Clinical and research laboratories spin many small samples at once in a refrigerated bench centrifuge. They need an interchangeable fixed-angle rotor for 24 snap-cap microtubes of 1.5 or 2 ml, with a lid. A spill must stay inside, and the closed rotor must come off the drive so that it can be opened in a safety cabinet. Certified aerosol tightness is not asked for.

The tubes are 10.8 mm across and 40 mm long, with a 13 mm collar and a 13.6 mm cap. Full, each weighs up to 3.75 g.

The centrifuge exists. It runs at up to 15,000 rpm, anticlockwise from above, at -10 to +40 °C. Its spindle has a 1 in 5 cone, 16 mm at the gauge line and 15 mm long above it, a 4 mm cross pin and an M8 stud. Users have a 5 mm hexagon key and tighten to 5 N m; the same key must free the rotor from the cone. A sensor identifies the rotor by three 5 x 3 mm magnets, facing down on a 42 mm circle at 0, 30 and 100 degrees, 8 to 9 mm above the gauge line.

The maker is a small precision machine shop building 1,000 a year. It has no money for dies, and its lathe cannot groove a face.

| Target | Limit |
|---|---|
| Force on the farthest sample, 15,000 rpm | at least 19,000 x g |
| Closed size | 200 mm across, 75 mm high |
| Mass with lid and empty tubes | 1.6 kg |
| Stress at top speed, tubes full | a third of yield |
| Closing the lid | gloved hand, 10 s, 80 N at the fingers |
| Balance | ISO 21940 grade G2.5 |
| Sterilising, lid off | 121 °C, 20 minutes |
| Works cost | €300 |

The designer's answer:

**What 15,000 rpm asks**

The speed is 1,571 rad/s. A full tube, with all its mass taken at 85 mm radius, pulls outward with 0.00375 x 1,571² x 0.085 = 790 N. The rotor's own metal matters as much: a free aluminium ring at 90 mm radius carries 2,810 x 1,571² x 0.09² = 56 MPa before any tube, hole or corner adds to it. So the body wants a light, strong alloy and an unbroken ring of metal outside the tubes.

**Twenty-four caps in one ring**

The caps set the size, not the tubes. At 15 degrees apart, with the bore mouths on a radius of 57 mm, neighbouring 13.6 mm caps clear each other by about 0.9 mm. At 3.5 mm closer in, they touch. The lean then settles radius and height.

| Choice | Option | Result |
|---|---|---|
| Lean from vertical | 30° | 19,700 x g, little above the limit, and a few millimetres taller |
| | **45°** | 21,400 x g, 180 mm across, 67 mm high |
| | 60° | About 190 mm across; more rim stress for force nobody asked for |
| Closing | Lid that is itself threaded | Slides about 100 mm on its rim seal at each closing |
| | One central fastener for lid and rotor | Opening the lid frees the rotor from the spindle |
| | **Knob turning in the lid** | Lid comes straight down; costs one more seal, round the knob's stem |
| Centre | Spindle seat cut in the body | A spoilt cone scraps the largest piece |
| | **Separate hub** | Small piece to gauge; needs a fit and screws |

**A body shaped by its bores**

The outer cone and the hollow underside both run parallel to the bores, leaving 2.7 to 2.9 mm of metal above and below each. Clear of the mouths, the least metal round a bore is 2.1 mm, at the rim seal's channel. Round the hub, the hollow saves about 260 cm³, or 0.7 kg; with it filled, the rotor would miss 1.6 kg.

The bores are 11.1 mm, to leave 11.0 clear after hard anodising. The bowl's wall is a 45 degree cone, so each collar first touches at its two sides and must bend 0.26 mm to bear all round. A 2 ml tube's tip reaches the drilled bottom at the same time and shares the load. A 1.5 ml tube's narrower tip stops up to 1 mm short, so its collar must be tested carrying the load alone.

The body's alloy is 7075-T73. 7075-T6 is stronger, with a third of its yield at about 168 MPa in thin bar, and less in thick, but it can crack by stress corrosion under the tension that the hub's fit leaves in the body. T73 resists that. In bar this thick it yields less than 400 MPa, a third of which is 133; for 6061-T6 a third is about 92. The estimated peak is 140 to 145 MPa, at the four hub screw holes in the 10 mm web, and so over the limit (see the weak spots). The fit squeezes the hub, which can therefore stay in T6. Titanium would be strong enough, but with body and hub in it the rotor would weigh over 2 kg.

**Keeping hold of the hub**

The body's 33 mm bore grows by an estimated 0.025 mm at top speed. The fit is drawn at 0.035 mm interference. With ±0.008 mm on each piece, a random pair could have only 0.019 and let go. Bodies and hubs are therefore graded over or under size and paired like with like, which gives 0.027 to 0.043. A heavier fit would add standing tension at the screw holes. The bore grips only in its upper part, which grows least, and is relieved to 33.5 mm below.

**Onto the cone, and off again**

A 1 in 5 cone has a half-angle of 5.7 degrees, so it sticks once friction passes 0.1. The locking nut is therefore captive under a screwed-in retainer. Undone, its collar rises 2.4 mm, meets the retainer and jacks the rotor off, with 5.5 mm of stud thread still engaged.

At 5 N m the nut pulls with about 5 / (0.2 x 0.008) = 3.1 kN. A disc spring keeps that load through cooling and vibration.

Two crossed slots in the hub's nose take the spindle's pin. Vee mouths leave four pointed teeth, which turn the pin into a slot. The slots are 10 mm deep and the stud engages 8 mm, so the nut should not catch while the rotor is perched on the pin. The buyer must still confirm the pin's height and the stud's length, which the brief leaves out.

**A lid with a hole through its knob**

The key must reach the nut with the lid shut, so the knob has a 20 mm hole over the nut's 16 mm head. That opens two leak paths besides the one at the rim. Three O-rings close them:

- the rim seal under the lid's skirt, squeezed 0.35 of 2 mm
- the hub seal under the knob's stem, 0.4 of 2.5 mm
- the knob seal in the lid's hole, 0.3 of 2 mm.

Thread lock fills the four screw holes.

The knob travels 6 mm on M32 x 1.5, which is four turns. Its thread tightens clockwise, so an anticlockwise start tightens it; on braking, friction has to hold it. A slip washer lets it turn without dragging the lid round. A spiral ring keeps it in the lid, since spin works to open a plain circlip.

The skirt ends in a 30 degree cone inside the body's lip. This centres the lid without play, and spin presses the skirt outward against the lip. The cone turns part of that push into lift, which the knob's thread must hold. How much lift is not worked out yet, and must be before release.

**Made from bar**

The shop has no money for forging dies. Everything the shop makes starts as bar or tube.

| Piece | Material | Process and what it asks |
|---|---|---|
| Body | 7075-T73 | Turned; floor and seal channel milled, as the lathe cannot groove a face; bores drilled and reamed in an indexing jig, hence conical bottoms; hard anodised |
| Hub | 7075-T6 | Turned, slots and pockets milled, hard anodised; a relief behind the lid thread |
| Locking nut | Stainless 303 | Turned, tapped, socket broached; 2 mm chip room below the socket |
| Nut retainer | Stainless 303 | Turned, threaded M22 x 1, key slots milled |
| Counterweights, 3 | Stainless 303 | Turned to a magnet's mass |
| Lid | 6061-T6 | Turned in two chuckings, anodised |
| Knob | 6061-T6 | Turned, flutes milled, anodised |
| Slip washer | PTFE | Turned from tube |

Lid and knob take the cheaper alloy: a free ring at the skirt's 72 mm radius carries only 2,700 x 1,571² x 0.072² = 35 MPa.

Bought parts are the magnets (samarium cobalt, for the autoclave), silicone O-rings, M3 x 14 screws, the disc spring, the spiral ring and the tubes.

**Order of assembly**

1. Bond magnets and counterweights into the hub. Add disc spring, nut and retainer.
2. Warm a body of the same grade to 100 °C. Its bore opens by 33 x 0.0000236 x 80 = 0.062 mm, more than the tightest fit. Push the hub in from below over guide studs, then fit the screws with thread lock.
3. Fit the greased hub and rim seals and balance in two planes.
4. Put washer and seal on the knob's stem, pass it through the lid, wind on the spiral ring and balance the lid.

**Check against the brief**

- Force: met, 21,400 x g at 85 mm against 19,000.
- Size: met, 180 mm across and 67 mm high to the knob's top, against 200 and 75.
- Mass: met as drawn, under 1.5 kg with the empty tubes against 1.6; the thicker web and wider ledge must keep within the 0.1 kg left.
- Stress: missed, and to be tested; the body is estimated at 140 to 145 MPa against a limit under 133 in thick T73 (see the weak spots), without the notch of the screw threads, and the lid at 57 against 92.
- Closing: to be tested. It takes four turns, the last ending at an estimated 1.5 N m, or about 60 N at the flutes.
- Spills: to be tested. The key reaches the nut with the lid shut, so the rotor comes off closed.
- Sensor: met, the magnets face down 13.3 - 5 = 8.3 mm above the gauge line, within 8 to 9.
- Freeing by the key: to be tested, also after a cold run.
- Balance: to be tested on each rotor. Balancing also takes out the drilling jig's scatter.
- Sterilising: to be tested; the materials are chosen for 121 °C.
- Works cost: not costed, and still to be priced against €300. Bar stock, a drilling jig and 6061 for lid and knob serve it.

Weak spots; the first three hold up release, as does the lid's lift until it is worked out, and the last I accept:

- At rest the fit leaves an estimated 42 to 67 MPa at the screw holes, about where stress corrosion starts in 7075-T6. As a crack there could burst the rotor, the body is of 7075-T73, which resists stress corrosion; the holes must still stay anodised, filled and sealed. The lower yield of T73 puts the peak at the holes at least 7 to 12 MPa over the limit, so the web must be thickened round the hub, clear of the caps' tabs, at some cost in mass. The magnets fix the height of the hub's flange, which leaves room only on the web's upper side, and metal added on one side also bends the web. A stress calculation, with the screw threads in it, must therefore settle how thick and how wide. The model does not yet have the thicker web.
- Graded pairing is extra work, and a mixed pair could loosen at speed. Every pair must be measured just before warming, and joined only at 0.027 to 0.043 mm; the lower end is only 0.002 mm over the bore's estimated growth, which a spin test must confirm.
- The lid seat's lip thins from 2.1 mm to about 0.5 mm at its rounded top and can be dented, which would set the lid off centre. The ledge must grow beyond 146 mm to thicken it.
- The lid's ceiling clears the caps by about 8.5 mm, more than they need, at a cost in height and mass.

design.py (build123d, millimetres) builds the pieces and their assembly, and ends with product, the parts list, where each made piece names the folder of its shop programs. Its other words: bodies: what moves as one, the first standing still; joins: how the copies of a body hold; joints: a tree, each at 0 in the pose drawn; after: joints that move first; holds_by: the pair that keeps a setting, or hand, or load; loose: taken away before the rest moves; flexible: thin and springy; stops: copies that meet at the end of a range; springs: their two ends; order: each copy with the way it comes from, and how far; show: about six seconds of the product at work; stands: false if it is held, hung or bolted down; spins: how it spins; prop: only held or worked on; hosted: borne by the machine named in part_of; part_of: the larger machine; yearly: how many are made in a year; spec: the ratings, loads, sizes and flows of such a product; turn: leaves its place by turning; tolerances: datums, sizes and fits that matter, by piece.

FILE: design.py
from math import hypot, radians, tan

from build123d import *


# Body. Heights count from the bench, for the rotor and for the closed lid alike.
BODY_D, EDGE_R, NECK_R = 180, 8, 4
LEDGE_D, LEDGE_Z, LEDGE_R, NECK_Z = 146, 37.5, 0.8, 31
RIM_D, RIM_Z, FLOOR_Z, FLOOR_R = 136, 40, 28, 2
STEP_D, STEP_Z, BREAK = 47, 29, 0.4
WEB_Z, FOOT_D, WEB_R = 18, 160, 8  # hollow underside
REGISTER_D, REGISTER_Z, RELIEVED_D = 33, 22, 33.5  # the bore is small, to keep its stress from the screw holes, and grips in its upper half, which grows least
SCREWS, SCREW_D, SCREW_CIRCLE, SCREW_START = 4, 3, 57, 52.5
SCREW_L, SCREW_CLEAR = 14, 3.4  # the tips fill the holes to 1 below the floor
SEAT_Z, SEAT_ANGLE = 36.2, 30  # the lid's cone lies inside the ledge's lip, so spin spreads it into its seat

# O-rings: bore, cord and squeeze. The two face seals lie against their outer wall, where spin pushes them
RIM_SEAL_D, RIM_CORD, RIM_SQUEEZE = 138, 2, 0.35
HUB_SEAL_D, HUB_CORD, HUB_SQUEEZE, GLAND_Z = 33, 2.5, 0.4, 27.6
KNOB_SEAL_D, KNOB_CORD, KNOB_SQUEEZE, KNOB_GROOVE_W = 36, 2, 0.3, 2.5
SEAL_GRIP = 0.2

# Tube places: the standard hole for microtubes of 1.5 and 2 ml, 11.0 clear once anodised.
PLACES, LEAN, MOUTH_R, MOUTH_Z = 24, 45, 57, 35
BORE_D, LEAD_IN_D = 11.1, 12.4  # the collar bears on the bowl's wall, round the lead-in
BORE_DEPTH, BORE_CONE = 39.8, 118
TUBE_D, TUBE_L, TUBE_WALL, COLLAR_D, COLLAR_T = 10.8, 40, 0.9, 13, 1.2
CAP_D, CAP_T, CAP_REACH, TAB_W, STRAP_W, STRAP_L, STRAP_H = 13.6, 1.3, 10.5, 7, 4.6, 1.6, 2.1

# Hub
INTERFERENCE = 0.035  # 0.027 to 0.043 in a graded pair: the register grows 0.025 at top speed, and more would add to the body's standing tension
BOSS_Z, HUB_Z, SPIGOT_D = 38.5, 41, 28.5
THREAD_D, THREAD_P, RELIEF_D = 32, 1.5, 29.7  # ISO metric fine, 6H/6g once anodised, greased
FLANGE_D, FLANGE_Z, NOSE_D, NOSE_Z = 68, 13, 26, 1
TAPER_D, GAUGE_Z, TAPER_L, TAPER, STUD_HOLE = 16, 5, 15, 1 / 5, 9  # seat for the drive spindle; 80 % contact on its gauge
SLOT_W, SLOT_DEPTH = 4.2, 10  # for the spindle's 4 mm cross pin; deeper than the stud engages, so the nut can't catch on a perched rotor
VEE_W, VEE_ANGLE = 18, 120  # the vees of two crossed slots leave four pointed teeth, which turn the pin into a slot
MOUTH_D, CHAMBER_D, CHAMBER_Z = 24, 19, 23
MAGNET_D, MAGNET_H, MAGNET_EDGE, POCKET_D, POCKET_DEPTH = 5, 3, 0.2, 5.1, 3.3
WEIGHT_H = 3.15  # stainless of a magnet's mass
MAGNET_CIRCLE, MAGNET_ANGLES = 42, (0, 30, 100)  # the code that the drive reads

# Locking nut, retainer and disc spring
NUT_D, NUT_Z, HEAD_L, SHANK_D = 16, 59, 14, 14.5
KEY, KEY_MOUTH, KEY_DEPTH, KEY_HOLE, KEY_HOLE_DEPTH = 5.1, 6.2, 6, 5, 8  # for an ISO 2936 key of 5
NUT_COLLAR_D, NUT_COLLAR_T = 18.6, 2.5
STUD_D, STUD_P, STUD_DEPTH, CORE_D, CORE_DEPTH = 8, 1.25, 12, 6.8, 17  # ISO metric M8; the spindle's stud engages 8, and 5.5 when the nut jacks the rotor off
RETAINER_D, RETAINER_P, RETAINER_Z, RETAINER_H, RETAINER_BORE = 22, 1, 30.5, 6, 16.3
NOTCH_W, NOTCH_DEPTH = 2.5, 1.2  # for a tubular key
SPRING_D, SPRING_BORE, SPRING_T, SPRING_H, SPRING_STROKE = 18, 8.4, 2, 2.6, 0.1  # DIN 6796 for M8; its stroke under the nut's 3 kN

# Lid
LID_D, LID_H, LID_R = 144, 20, 8  # its height counts from the ledge
DISH_D, DISH_FLOOR_D, DISH_DEPTH = 81, 74, 1.5  # the sloped ring round the knob, whose flat takes the slip washer
LID_T, SKIRT_BORE, LID_INNER_R, SKIRT_GAP = 3.5, 137, 4, 0.3  # only the cone bears
LID_HOLE, LID_MOUTH, LID_LEAD = 40.2, 41.1, 1  # with a lead-in for the knob seal

# Knob
KNOB_D, KNOB_H, KNOB_HOLE = 57, 10, 20
FLUTES, FLUTE_R, FLUTE_ROOT_D = 8, 18, 49.5
RECESS_D, RECESS_DEPTH, WELL_D, WELL_DEPTH = 45, 5.5, 42, 7
STEM_D, STEM_ROOF_Z, PILOT_D, KNOB_THREAD_Z = 40, 42.5, 32.6, 32.5  # a plain pilot squares the knob before its thread starts
GUARD_D, GUARD_H = 38.2, 0.3  # a rim round the stem's seal face keeps that off the bench
WASHER_D, WASHER_BORE, WASHER_T = 47, 40.3, 1  # PTFE slip washer
RING_GROOVE_D, RING_GROOVE_W, END_PLAY, GROOVE_LAND = 37.5, 1.85, 0.5, 0.85  # DIN 471 groove, and the wall to the seal's groove
RING_D, RING_T, RING_SLIT = 44, 1.7, 0.3  # a self-locking spiral ring, as a circlip would fly open; its two turns drawn as one

LID_AT, LID_HEADING, LID_TILT, KNOB_TURN = (-128.5, 17, 31.1), 12, 12, 36
LID_LIFT = 45

SLOPE, SEAT_SLOPE = tan(radians(LEAN)), tan(radians(SEAT_ANGLE))
DRILL_POINT = tan(radians(20)) / 2  # in diameters, for a drill of 140 degrees
BORE_POINT = 1 / tan(radians(BORE_CONE / 2)) / 2
BOWL_R = hypot(MOUTH_R, COLLAR_D / 2)  # at the mouths' height, where the collars touch it
CHANNEL_D = RIM_SEAL_D + 2 * RIM_CORD - SEAL_GRIP
SKIRT_Z = SEAT_Z + SKIRT_GAP
LID_CONE_Z = SEAT_Z + (LID_D - CHANNEL_D) / 2 / SEAT_SLOPE
CHANNEL_Z = SKIRT_Z - RIM_CORD + RIM_SQUEEZE
GLAND_D = HUB_SEAL_D + 2 * HUB_CORD - SEAL_GRIP
THREAD_Z = GLAND_Z + 2 * THREAD_P
VEE_DEPTH = VEE_W / 2 / tan(radians(VEE_ANGLE / 2))
NUT_FOOT_Z = CHAMBER_Z + SPRING_H
RETAINER_TOP = RETAINER_Z + RETAINER_H
LID_TOP = LEDGE_Z + LID_H
DISH_Z = LID_TOP - DISH_DEPTH
CEILING_Z = DISH_Z - LID_T
KNOB_Z = DISH_Z + WASHER_T
KNOB_TOP = KNOB_Z + KNOB_H
SEAL_FACE_Z = GLAND_Z + HUB_CORD - HUB_SQUEEZE
STEM_Z = SEAL_FACE_Z - GUARD_H
RING_Z = CEILING_Z - END_PLAY - RING_GROOVE_W
KNOB_SEAL_Z = RING_Z + RING_GROOVE_W + GROOVE_LAND + KNOB_GROOVE_W / 2
KNOB_GROOVE_D = LID_HOLE - 2 * (KNOB_CORD - KNOB_SQUEEZE)


def on_bowl(z):
    return BOWL_R + (z - MOUTH_Z) / SLOPE, z


def on_seat(z):
    return CHANNEL_D / 2 + (z - SEAT_Z) * SEAT_SLOPE, z


def on_taper(z):
    return (TAPER_D - TAPER * (z - GAUGE_Z)) / 2, z


# Turned outlines: (radius, height) and, at a corner, its radius or, if negative, its chamfer.
BODY_RIM = [(RIM_D / 2, RIM_Z, -BREAK), (RIM_D / 2, LEDGE_Z), (LEDGE_D / 2, LEDGE_Z, LEDGE_R), (LEDGE_D / 2, NECK_Z, NECK_R),
            (BODY_D / 2, NECK_Z - (BODY_D - LEDGE_D) / 2 / SLOPE, EDGE_R)]
BODY_EDGE = [(BODY_D / 2, 0, EDGE_R)]
BODY_HOLLOW = [(FOOT_D / 2, 0, 2), (FOOT_D / 2 - WEB_Z * SLOPE, WEB_Z, WEB_R), (RELIEVED_D / 2, WEB_Z, -0.6),
               (RELIEVED_D / 2, REGISTER_Z - 1), (REGISTER_D / 2, REGISTER_Z)]
BODY_BOWL = [(*on_bowl(RIM_Z), 1), (*on_bowl(FLOOR_Z), FLOOR_R), (STEP_D / 2 + STEP_Z - FLOOR_Z, FLOOR_Z, FLOOR_R), (STEP_D / 2, STEP_Z)]
BODY_GLAND = [(GLAND_D / 2, STEP_Z, -0.1), (GLAND_D / 2, GLAND_Z), (REGISTER_D / 2, GLAND_Z)]
BODY_CHANNEL = [(RIM_D / 2, LEDGE_Z), (RIM_D / 2, CHANNEL_Z), (CHANNEL_D / 2, CHANNEL_Z), on_seat(SEAT_Z), on_seat(LEDGE_Z)]
TUBE_BORE = [(0, -BORE_DEPTH), (BORE_D / 2, BORE_POINT * BORE_D - BORE_DEPTH), (BORE_D / 2, (BORE_D - LEAD_IN_D) / 2), (LEAD_IN_D / 2, 0), (0, 0)]
HUB_TOP = [(SPIGOT_D / 2, HUB_Z, 0.6), (SPIGOT_D / 2, BOSS_Z), (THREAD_D / 2, BOSS_Z, -1), (THREAD_D / 2, THREAD_Z), (RELIEF_D / 2, THREAD_Z),
           (RELIEF_D / 2, GLAND_Z), ((REGISTER_D + INTERFERENCE) / 2, GLAND_Z, -0.3), ((REGISTER_D + INTERFERENCE) / 2, WEB_Z, 0.6), (FLANGE_D / 2, WEB_Z, -BREAK)]
HUB_NOSE = [(NOSE_D / 2, NOSE_Z, -1), (NOSE_D / 2, FLANGE_Z, 2), (FLANGE_D / 2, FLANGE_Z, -BREAK)]
TAPER_END_R, TAPER_END_Z = on_taper(GAUGE_Z + TAPER_L)
HUB_SEAT = [on_taper(NOSE_Z), (TAPER_END_R, TAPER_END_Z), (STUD_HOLE / 2, TAPER_END_Z + TAPER_END_R - STUD_HOLE / 2)]
HUB_CHAMBER = [(MOUTH_D / 2, HUB_Z, -BREAK), (MOUTH_D / 2, RETAINER_TOP), (RETAINER_D / 2, RETAINER_TOP), (RETAINER_D / 2, RETAINER_Z),
               (CHAMBER_D / 2, RETAINER_Z), (CHAMBER_D / 2, CHAMBER_Z), (STUD_HOLE / 2, CHAMBER_Z)]
NUT_OUTSIDE = [(NUT_D / 2, NUT_Z, -0.7), (NUT_D / 2, NUT_Z - HEAD_L), (SHANK_D / 2, NUT_Z - HEAD_L - 1.5),
               (SHANK_D / 2, NUT_FOOT_Z + NUT_COLLAR_T, 0.4), (NUT_COLLAR_D / 2, NUT_FOOT_Z + NUT_COLLAR_T), (NUT_COLLAR_D / 2, NUT_FOOT_Z, -0.3)]
RETAINER_OUTSIDE = [(RETAINER_D / 2, 0, -0.7), (RETAINER_D / 2, RETAINER_H, -0.7)]
RETAINER_INSIDE = [(RETAINER_BORE / 2, 0, -0.3), (RETAINER_BORE / 2, RETAINER_H, -0.3)]
LID_OUTSIDE = [(*on_seat(SKIRT_Z), BREAK), on_seat(LID_CONE_Z), (LID_D / 2, LID_TOP, LID_R)]
LID_DISH = [(DISH_D / 2, LID_TOP), (DISH_FLOOR_D / 2, DISH_Z), (LID_MOUTH / 2, DISH_Z, BREAK), (LID_HOLE / 2, DISH_Z - LID_LEAD)]
LID_INSIDE = [(SKIRT_BORE / 2, SKIRT_Z, -BREAK), (SKIRT_BORE / 2, CEILING_Z, LID_INNER_R), (LID_HOLE / 2, CEILING_Z, -0.3)]
KNOB_GROOVES = [(RING_GROOVE_D, RING_Z, RING_GROOVE_W), (KNOB_GROOVE_D, KNOB_SEAL_Z - KNOB_GROOVE_W / 2, KNOB_GROOVE_W)]
KNOB_OUTSIDE = [(STEM_D / 2, STEM_Z, -0.3), (STEM_D / 2, KNOB_Z), (KNOB_D / 2, KNOB_Z, -0.3), (KNOB_D / 2, KNOB_TOP)]
KNOB_SOCKET = [(GUARD_D / 2, STEM_Z), (GUARD_D / 2 - GUARD_H, SEAL_FACE_Z), (PILOT_D / 2, SEAL_FACE_Z, -0.3),
               (PILOT_D / 2, KNOB_THREAD_Z - (PILOT_D - THREAD_D) / 2), (THREAD_D / 2, KNOB_THREAD_Z), (THREAD_D / 2, STEM_ROOF_Z), (KNOB_HOLE / 2, STEM_ROOF_Z, -1)]
KNOB_RECESS = [(RECESS_D / 2, KNOB_TOP, -0.3), (RECESS_D / 2, KNOB_TOP - RECESS_DEPTH), (WELL_D / 2, KNOB_TOP - RECESS_DEPTH),
               (WELL_D / 2, KNOB_TOP - WELL_DEPTH, 1), (KNOB_HOLE / 2, KNOB_TOP - WELL_DEPTH, -0.3)]

# Each tube place has its origin under the collar, z out of the bore and x up the slope.
TUBE_PLACES = [Rot(Z=360 / PLACES * k) * Pos(MOUTH_R, 0, MOUTH_Z) * Rot(Y=-LEAN) for k in range(PLACES)]
SCREW_PLACES = PolarLocations(SCREW_CIRCLE / 2, SCREWS, SCREW_START).locations
MAGNET_PLACES = [Rot(Z=a) * Pos(MAGNET_CIRCLE / 2, 0, FLANGE_Z) for a in MAGNET_ANGLES]
WEIGHT_PLACES = [Rot(Z=180) * place for place in MAGNET_PLACES]


def half_section(corners):
    """The sketch that a turned piece is revolved from."""
    with BuildSketch() as section:
        Polygon(*[corner[:2] for corner in corners], align=None)
        for r, z, size in (corner for corner in corners if len(corner) == 3):
            vertex = section.vertices().sort_by_distance((r, z, 0))[0]
            if size > 0:
                fillet(vertex, size)
            else:
                chamfer(vertex, -size)
    return Plane.XZ * section.face()


def make_body():
    with BuildPart() as bore:
        revolve(half_section(TUBE_BORE))
    with BuildPart() as body:
        revolve(half_section(BODY_RIM + BODY_EDGE + BODY_HOLLOW + (BODY_BOWL + BODY_GLAND)[::-1]))
        revolve(half_section(BODY_CHANNEL), mode=Mode.SUBTRACT)
        with Locations(SCREW_PLACES):
            Hole(SCREW_D / 2)
        with Locations(TUBE_PLACES):
            add(bore.part, mode=Mode.SUBTRACT)
    return body.part


def make_hub():
    with BuildPart() as hub:
        revolve(half_section(HUB_TOP + HUB_NOSE[::-1] + HUB_SEAT + HUB_CHAMBER[::-1]))
        with Locations(SCREW_PLACES):
            Hole(SCREW_CLEAR / 2)
        with Locations(MAGNET_PLACES + WEIGHT_PLACES):
            Hole(POCKET_D / 2, POCKET_DEPTH)
        for across in (Plane.XZ, Plane.YZ):
            with BuildSketch(across):
                with Locations((0, NOSE_Z)):
                    Polygon((-VEE_W / 2, 0), (VEE_W / 2, 0), (0, VEE_DEPTH), align=None)
                    Rectangle(SLOT_W, 2 * SLOT_DEPTH)
            extrude(amount=NOSE_D, both=True, mode=Mode.SUBTRACT)
    return hub.part


def make_nut():
    tapped = [(STUD_D / 2, NUT_FOOT_Z), (STUD_D / 2, NUT_FOOT_Z + STUD_DEPTH), (CORE_D / 2, NUT_FOOT_Z + STUD_DEPTH),
              (CORE_D / 2, NUT_FOOT_Z + CORE_DEPTH), (0, NUT_FOOT_Z + CORE_DEPTH + DRILL_POINT * CORE_D)]
    pilot = [(0, NUT_Z - KEY_HOLE_DEPTH - DRILL_POINT * KEY_HOLE), (KEY_HOLE / 2, NUT_Z - KEY_HOLE_DEPTH),
             (KEY_HOLE / 2, NUT_Z, (KEY_HOLE - KEY_MOUTH) / 2)]
    with BuildPart() as nut:
        revolve(half_section(NUT_OUTSIDE + tapped + pilot))
        with BuildSketch(Plane.XY.offset(NUT_Z)):
            RegularPolygon(KEY / 2, 6, major_radius=False)
        extrude(amount=-KEY_DEPTH, mode=Mode.SUBTRACT)
    return nut.part


def make_retainer():
    with BuildPart() as retainer:
        revolve(half_section(RETAINER_OUTSIDE + RETAINER_INSIDE[::-1]))
        with Locations((0, 0, RETAINER_H)):
            Box(NOTCH_W, RETAINER_D + 2, 2 * NOTCH_DEPTH, mode=Mode.SUBTRACT)
    return retainer.part


def make_lid():
    with BuildPart() as lid:
        revolve(half_section(LID_OUTSIDE + LID_DISH + LID_INSIDE[::-1]))
    return lid.part


def make_knob():
    with BuildPart() as knob:
        revolve(half_section(KNOB_OUTSIDE[::-1] + KNOB_SOCKET + KNOB_RECESS[::-1]))
        for d, low, width in KNOB_GROOVES:
            with Locations((0, 0, low)):
                add(make_ring(STEM_D, d, width), mode=Mode.SUBTRACT)
        with BuildSketch(Plane.XY.offset(KNOB_Z)):
            with PolarLocations(FLUTE_ROOT_D / 2 + FLUTE_R, FLUTES):
                Circle(FLUTE_R)
        extrude(amount=KNOB_H, mode=Mode.SUBTRACT)
        chamfer(knob.faces().sort_by(Axis.Z)[-1].outer_wire().edges(), BREAK)
    return knob.part


def make_ring(outside, bore, height):
    with BuildPart() as ring:
        with BuildSketch():
            Circle(outside / 2)
            Circle(bore / 2, mode=Mode.SUBTRACT)
        extrude(amount=height)
    return ring.part


def make_slip_washer():
    return make_ring(WASHER_D, WASHER_BORE, WASHER_T)


def make_retaining_ring():
    with BuildPart() as ring:
        add(make_ring(RING_D, RING_GROOVE_D, RING_T))
        with Locations((RING_D / 2, 0, 0)):
            Box(RING_D, RING_SLIT, 2 * RING_T, mode=Mode.SUBTRACT)
    return ring.part


def make_counterweight(height=WEIGHT_H):
    """A magnet has the same shape."""
    with BuildPart() as plug:
        revolve(half_section([(0, 0), (MAGNET_D / 2, 0, -MAGNET_EDGE), (MAGNET_D / 2, height, -MAGNET_EDGE), (0, height)]))
    return plug.part


def make_disc_spring():
    with BuildPart() as spring:
        revolve(half_section([(SPRING_D / 2, 0), (SPRING_D / 2, SPRING_T), (SPRING_BORE / 2, SPRING_H), (SPRING_BORE / 2, SPRING_H - SPRING_T)]))
    return spring.part


def make_o_ring(bore, cord):
    with BuildPart() as ring:
        Torus((bore + cord) / 2, cord / 2)
    return ring.part


def make_screw():
    """ISO 4762 M3 x 14."""
    with BuildPart() as screw:
        revolve(half_section([(0, -SCREW_L), (SCREW_D / 2, -SCREW_L, -0.35), (SCREW_D / 2, 0), (2.75, 0), (2.75, 3, -0.3), (0, 3)]))
        with BuildSketch(Plane.XY.offset(3)):
            RegularPolygon(1.25, 6, major_radius=False)
        extrude(amount=-1.6, mode=Mode.SUBTRACT)
    return screw.part


def make_tube():
    """A 2 ml microtube with its cap shut; the origin is under its collar."""
    tip, inside = COLLAR_T - TUBE_L, TUBE_D / 2 - TUBE_WALL
    with BuildPart() as tube:
        revolve(half_section([(0, tip), (TUBE_D / 2, tip, TUBE_D / 2 - 0.1), (TUBE_D / 2, 0), (COLLAR_D / 2, 0), (COLLAR_D / 2, COLLAR_T),
                              (inside, COLLAR_T), (inside, tip + TUBE_WALL, inside - 0.1), (0, tip + TUBE_WALL)]))
        with BuildSketch(Plane.XY.offset(COLLAR_T)):
            Circle(CAP_D / 2)
            with Locations((-STRAP_L / 2, 0)):
                RectangleRounded(2 * CAP_REACH - STRAP_L, TAB_W, 0.8)
            make_hull()
        extrude(amount=CAP_T)
        with BuildSketch(Plane.XZ):
            with Locations((CAP_REACH, COLLAR_T + CAP_T)):
                RectangleRounded(CAP_REACH - inside - 0.5, STRAP_H, 0.7, align=Align.MAX)
        extrude(amount=STRAP_W / 2, both=True)
    return tube.part


LID_REST = Pos(LID_AT) * Rot(Z=LID_HEADING) * Rot(Y=-LID_TILT) * Pos(Z=-SKIRT_Z)
KNOB_REST = LID_REST * Rot(Z=KNOB_TURN)

if __name__ == "__main__":
    tube, screw, magnet, weight = make_tube(), make_screw(), make_counterweight(MAGNET_H), make_counterweight()
    assembly = Compound(children=[
        Location() * make_body(),  # Body-1
        Location() * make_hub(),  # Hub-1
        *[place * Pos(Z=FLANGE_Z) * Rot(X=180) * screw for place in SCREW_PLACES],  # Hub screw, thread lock
        *[place * Pos(Z=POCKET_DEPTH - MAGNET_H) * magnet for place in MAGNET_PLACES],  # Magnet
        *[place * Pos(Z=POCKET_DEPTH - WEIGHT_H) * weight for place in WEIGHT_PLACES],  # Counterweight
        Pos(Z=CHAMBER_Z) * make_disc_spring(),  # Disc spring-1
        Rot(Z=30) * make_nut(),  # Locking nut-1
        Pos(Z=RETAINER_Z) * make_retainer(),  # Nut retainer, thread lock-1
        Pos(Z=GLAND_Z + HUB_CORD / 2) * make_o_ring(HUB_SEAL_D, HUB_CORD),  # Hub seal-1
        Pos(Z=CHANNEL_Z + RIM_CORD / 2) * make_o_ring(RIM_SEAL_D, RIM_CORD),  # Rim seal-1
        LID_REST * make_lid(),  # Lid-1
        KNOB_REST * make_knob(),  # Knob-1
        LID_REST * Pos(Z=DISH_Z) * make_slip_washer(),  # Slip washer-1
        KNOB_REST * Pos(Z=KNOB_SEAL_Z) * make_o_ring(KNOB_GROOVE_D, KNOB_CORD),  # Knob seal-1
        KNOB_REST * Pos(Z=RING_Z) * make_retaining_ring(),  # Retaining ring-1
        *[place * tube for place in TUBE_PLACES],  # Tube
    ])

UP, DOWN = [0, 0, 1], [0, 0, -1]
tubes = [f"Tube-{k + 1}" for k in range(PLACES)]
screws = [f"Hub screw, thread lock-{k + 1}" for k in range(SCREWS)]
plugs = [f"{name}-{k + 1}" for name in ("Magnet", "Counterweight") for k in range(len(MAGNET_ANGLES))]
pair = (PLACES // 4, 3 * PLACES // 4)
tubes_in = {f"tube {k + 1}": 0 for k in pair}
lid_axis = Plane(LID_REST).z_dir
nut_free = (RETAINER_Z - NUT_FOOT_Z - NUT_COLLAR_T) / STUD_P * 360
nut_tight = -SPRING_STROKE / STUD_P * 360
knob_tight = -round((BOSS_Z - KNOB_THREAD_Z) / THREAD_P * 360)


def on_knob(r, z):
    return list((KNOB_REST * Rot(Z=360 / FLUTES) * Pos(r, 0, z)).position)


def at(r, z):
    """A point of a turned outline, between the slots and the tube places."""
    return list((Rot(Z=SCREW_START) * Pos(r, 0, z)).position)


def out_of(k):
    return list(Plane(TUBE_PLACES[k]).z_dir)


def thread(male, d, pitch, low, high):
    return {"male": male, "d": d, "pitch": pitch, "from": [0, 0, low], "to": [0, 0, high]}


def carry_arc():
    start, up = Vector(on_knob(0, LEDGE_Z)), Vector(UP)
    chord = up * LEDGE_Z - start
    axis = chord.cross(lid_axis - up).normalized()
    angle = axis.cross(lid_axis).get_signed_angle(axis.cross(up), axis)
    return list(start + chord / 2 + axis.cross(chord) / (2 * tan(radians(angle / 2)))), list(axis), angle


carry_at, carry_about, carry = carry_arc()
by_key = {"joint": "nut", "grip": "Locking nut-1", "at": [NUT_D / 2, 0, NUT_Z - KEY_DEPTH / 2], "hold": "Body-1", "source": "worked",
          "by": ["Disc spring-1", ["Locking nut-1", "Disc spring-1"], ["Locking nut-1", "Nut retainer, thread lock-1"], "thread and cone of the drive spindle"]}
by_knob = {"joint": "knob", "grip": "Knob-1", "at": on_knob(FLUTE_ROOT_D / 2, KNOB_Z + KNOB_H / 2), "hold": "Body-1", "source": "worked",
           "by": [["Knob-1", "Hub-1"], ["Knob-1", "Hub seal-1"], ["Lid-1", "Knob seal-1"], ["Lid-1", "Rim seal-1"], ["Knob-1", "Slip washer-1"], "grease"]}
seal = {"material": "silicone", "finish": "black rubber"}
register, flange, lid_hole = at(REGISTER_D / 2, (REGISTER_Z + GLAND_Z) / 2), at(FLANGE_D / 2 - 2, WEB_Z), at(LID_HOLE / 2, KNOB_SEAL_Z)
# Cones are gauged: the height of the gauge line and the angle, plus or minus, and the run-out to the datums
drive_cone = {"at": at(*on_taper(GAUGE_Z)), "gauge_line": 0.1, "arc_minutes": 1.5, "runout": 0.02, "ra": 0.4}
lid_cone = {"at": at(*on_seat((SKIRT_Z + LEDGE_Z) / 2)), "gauge_line": 0.04, "arc_minutes": 30, "runout": 0.03, "ra": 0.8}
rim_seal_r, hub_seal_r = (RIM_SEAL_D + RIM_CORD) / 2, (HUB_SEAL_D + HUB_CORD) / 2

product = {
    "name": "24-place microtube fixed-angle rotor",
    "yearly": 1000,
    "part_of": "bench centrifuge",
    "stands": False,  # bolted to the spindle in use; off the drive it stands on its lower edge
    "pieces": {
        "Body": {"folder": "body", "material": "aluminium 7075-T73", "finish": "#1c1c1e anodised aluminium"},
        "Hub": {"folder": "hub", "material": "aluminium 7075-T6", "finish": "#1c1c1e anodised aluminium",
                "threads": [thread(True, THREAD_D, THREAD_P, THREAD_Z, BOSS_Z), thread(False, RETAINER_D, RETAINER_P, RETAINER_Z, RETAINER_TOP)]},
        "Locking nut": {"folder": "nut", "material": "stainless steel 303", "finish": "stainless steel"},
        "Nut retainer, thread lock": {"folder": "retainer", "material": "stainless steel 303", "finish": "stainless steel",
                                      "threads": [thread(True, RETAINER_D, RETAINER_P, 0, RETAINER_H)]},
        "Counterweight": {"folder": "counterweight", "material": "stainless steel 303", "finish": "stainless steel"},
        "Lid": {"folder": "lid", "material": "aluminium 6061-T6", "finish": "#1c1c1e anodised aluminium"},
        "Knob": {"folder": "knob", "material": "aluminium 6061-T6", "finish": "#45aee0 anodised aluminium",
                 "threads": [thread(False, THREAD_D, THREAD_P, KNOB_THREAD_Z, STEM_ROOF_Z)]},
        "Slip washer": {"folder": "slip_washer", "material": "PTFE", "finish": "white plastic"},
        "Retaining ring": {"bought": f"self-locking spiral retaining ring for shaft {STEM_D}", "material": "stainless spring steel 301",
                           "finish": "stainless steel", "flexible": True},
        "Hub screw, thread lock": {"bought": f"ISO4762 M{SCREW_D}x{SCREW_L}", "material": "stainless steel 304", "finish": "blackened steel"},  # the compound also seals the four holes
        "Magnet": {"bought": f"MAGNET {MAGNET_D}x{MAGNET_H}", "grams": 0.49},  # samarium cobalt, for the autoclave
        "Disc spring": {"bought": f"disc spring washer DIN 6796 M{STUD_D}", "material": "stainless spring steel 301", "finish": "stainless steel"},
        "Hub seal": {"bought": f"O-ring {HUB_SEAL_D} x {HUB_CORD}, 40 Shore A", **seal},
        "Knob seal": {"bought": f"O-ring {KNOB_SEAL_D} x {KNOB_CORD}, 40 Shore A", **seal},  # drawn as fitted, stretched 2 % into its groove
        "Rim seal": {"bought": f"O-ring {RIM_SEAL_D} x {RIM_CORD}, 40 Shore A", **seal},
        "Tube": {"bought": "microtube 2 ml with snap cap", "material": "PP medical", "finish": "#a8a8a8 plastic", "grams": 1.2, "prop": True},
    },
    "bodies": {"rotor": ["Body-1", "Hub-1"], "nut": ["Locking nut-1"], "lid": ["Lid-1", "Slip washer-1"],
               "knob": ["Knob-1", "Knob seal-1", "Retaining ring-1"], **{f"tube {k + 1}": [tubes[k]] for k in pair}},
    # Every body and hub is graded by its register, over or under the drawn size, and paired with one of its own grade
    # The body goes on warm, at 100 C, over two guide studs in the screw holes, which set the hub's angle
    "joins": [["Hub-1", "Body-1", "press"], ["Rim seal-1", "Body-1", "press"], ["Hub seal-1", "Body-1", "press"],
              *[[name, "Hub-1", "glue"] for name in plugs],
              *[[tubes[k], "Body-1", "rests"] for k in range(PLACES) if k not in pair]],
    "joints": [
        # Past its free end the nut turns on against the retainer, and jacks the rotor off the cone
        {"name": "nut", "type": "screw", "on": "rotor", "moves": "nut", "at": [0, 0, NUT_FOOT_Z], "axis": UP, "pitch": STUD_P,
         "range": [nut_tight, nut_free], "hosted": True, "holds_by": ["Disc spring-1", "Locking nut-1"]},
        {"name": "lid", "type": "turn-slide", "on": "rotor", "moves": "lid", "at": carry_at, "axis": UP, "about": carry_about,
         "range": {"slide": [0, LID_LIFT], "turn": [0, carry]}, "after": {"lid.slide": LID_LIFT}, "loose": True},
        {"name": "knob", "type": "hinge", "on": "lid", "moves": "knob", "at": on_knob(0, KNOB_Z), "axis": list(lid_axis),
         "after": {**tubes_in, "lid.turn": carry, "lid.slide": 0}, "holds_by": ["Knob seal-1", "Lid-1"]},
        *[{"name": f"tube {k + 1}", "type": "slide", "on": "rotor", "moves": f"tube {k + 1}", "at": list(TUBE_PLACES[k].position),
           "axis": out_of(k), "range": [0, TUBE_L], "loose": True} for k in pair],
    ],
    "stops": [{"joint": "nut", "at": nut_free, "between": ["Locking nut-1", "Nut retainer, thread lock-1"]}],
    "springs": [{"copy": "Disc spring-1", "from": ["rotor", [0, 0, CHAMBER_Z]], "to": ["nut", [0, 0, NUT_FOOT_Z]]}],
    "spins": {"axis": UP, "at": [0, 0, 0]},
    "order": [
        {"group": "hub", "steps": [
            {"put": ["Hub-1"]},
            {"put": plugs, "from": DOWN, "travel": 20},
            *[{"put": [name], "from": UP, "travel": 35} for name in ("Disc spring-1", "Locking nut-1", "Nut retainer, thread lock-1")]]},
        {"put": ["Body-1"]},
        {"put": ["@hub"], "from": DOWN, "travel": 60},
        {"put": screws, "from": DOWN, "travel": 30},
        {"put": ["Hub seal-1", "Rim seal-1"], "from": UP, "travel": 30},
        *[{"put": [tubes[k]], "from": out_of(k), "travel": TUBE_L} for k in range(PLACES)],
        {"group": "knob", "steps": [
            {"put": ["Knob-1"]},
            *[{"put": [name], "from": list(-lid_axis), "travel": 30} for name in ("Slip washer-1", "Knob seal-1")]]},
        {"group": "lid", "steps": [
            {"put": ["Lid-1"]},
            {"put": ["@knob"], "from": list(lid_axis), "travel": 30},
            {"put": ["Retaining ring-1"], "from": list(-lid_axis), "travel": 30}]},
        {"put": ["@lid"], "from": UP, "travel": LID_LIFT},
    ],
    "show": [
        {"move": {"nut": nut_free, **dict.fromkeys(tubes_in, TUBE_L)}, "seconds": 0.8},
        {"move": {"nut": nut_tight, **tubes_in}, "seconds": 0.8},
        {"move": {"lid.slide": LID_LIFT}, "seconds": 0.5},
        {"move": {"lid.turn": carry}, "seconds": 0.9},
        {"move": {"lid.slide": -knob_tight / 360 * THREAD_P}, "seconds": 0.5},
        {"move": {"lid.slide": 0, "knob": knob_tight}, "seconds": 1.5},
        {"move": {"spin": 1080}, "seconds": 1.5},
    ],
    "tolerances": {
        "Body": {"general": "ISO 2768-fH", "datums": [flange, register], "cones": [lid_cone],
                 "features": [{"at": register, "size": "JS6", "ra": 0.8}, {"at": at(rim_seal_r, CHANNEL_Z), "place": 0.03, "ra": 0.8},
                              {"at": at(hub_seal_r, GLAND_Z), "place": 0.03, "ra": 0.8}]},
        "Hub": {"general": "ISO 2768-fH", "datums": [flange, register], "cones": [drive_cone], "features": [{"at": register, "size": "js6", "ra": 0.8}]},
        "Lid": {"general": "ISO 2768-fH", "datums": [at(WASHER_D / 2, DISH_Z), lid_hole], "cones": [lid_cone],
                "features": [{"at": lid_hole, "size": "H8", "ra": 0.8}, {"at": at(rim_seal_r, SKIRT_Z), "place": 0.03, "ra": 0.8}]},
        "Knob": {"general": "ISO 2768-fH", "datums": [at(WASHER_D / 2, KNOB_Z), at(STEM_D / 2, DISH_Z)],
                 "features": [{"at": at(STEM_D / 2, DISH_Z), "size": "h8"}, {"at": at(KNOB_GROOVE_D / 2, KNOB_SEAL_Z), "size": "h9", "ra": 0.8},
                              {"at": at(hub_seal_r, SEAL_FACE_Z), "place": 0.03, "ra": 0.8}]},
        "Slip washer": {"general": "ISO 2768-fH", "datums": [at(WASHER_D / 2 - 1, 0)], "features": [{"at": at(WASHER_D / 2 - 1, WASHER_T), "place": 0.03}]},
    },
    "spec": {
        "mates": [["Body-1", "tube 2 hole"], ["Body-1", "tube 1.5 hole"]],
        "wetted": ["Tube-1"], "meets": ["water", "ethanol", "autoclave"], "range_c": [-10, 121], "celsius": [-10, 121],  # it runs to 40, and is autoclaved at rest
        "rpm": 15000, "rcf": 21420, "grams": 1430,
        "loads": [{"joint": "nut", "newton_metres": 5}, {"joint": "knob", "newton_metres": 2}],
        "acts": [
            {"act": "lift", "mate": "drive spindle", "from": 0, "to": 30, "grip": "Body-1", "at": [BODY_D / 2, 0, EDGE_R + 1],
             "by": [], "curve": [[0, 11], [30, 11]], "source": "worked"},
            {"act": "rotor fix", **by_key, "from": nut_free, "to": nut_tight,
             "curve": [[nut_free, 30], [0, 30], [nut_tight, 4000]]},
            {"act": "tube from hole", "joint": f"tube {pair[0] + 1}", "from": 0, "to": TUBE_L, "grip": tubes[pair[0]], "hold": "Body-1",
             "at": list((TUBE_PLACES[pair[0]] * Pos(CAP_REACH - 1, 0, COLLAR_T + CAP_T / 2)).position),
             "by": [[tubes[pair[0]], "Body-1"]], "curve": [[0, 0.012], [TUBE_L, 0.01]], "source": "worked"},
            {"act": "lift the lid", "joint": "lid.slide", "from": 0, "to": LID_LIFT, "grip": "Knob-1", "at": by_knob["at"],
             "hold": "Body-1", "by": [], "curve": [[0, 3.2], [LID_LIFT, 3.2]], "source": "worked"},
            {"act": "rotor lid", **by_knob, "from": 0, "to": knob_tight,
             "curve": [[0, 130], [knob_tight + 120, 130], [knob_tight + 15, 900], [knob_tight, 1500]]},
            {"act": "undo the knob", **by_knob, "from": knob_tight, "to": 0,
             "curve": [[knob_tight, 1200], [knob_tight + 15, 750], [knob_tight + 120, 130], [0, 130]]},
            {"act": "undo the nut and jack the rotor off", **by_key, "from": nut_tight, "to": nut_free,
             "curve": [[nut_tight, 3000], [0, 30], [nut_free - 10, 30], [nut_free, 1000]]},
        ],
    },
}
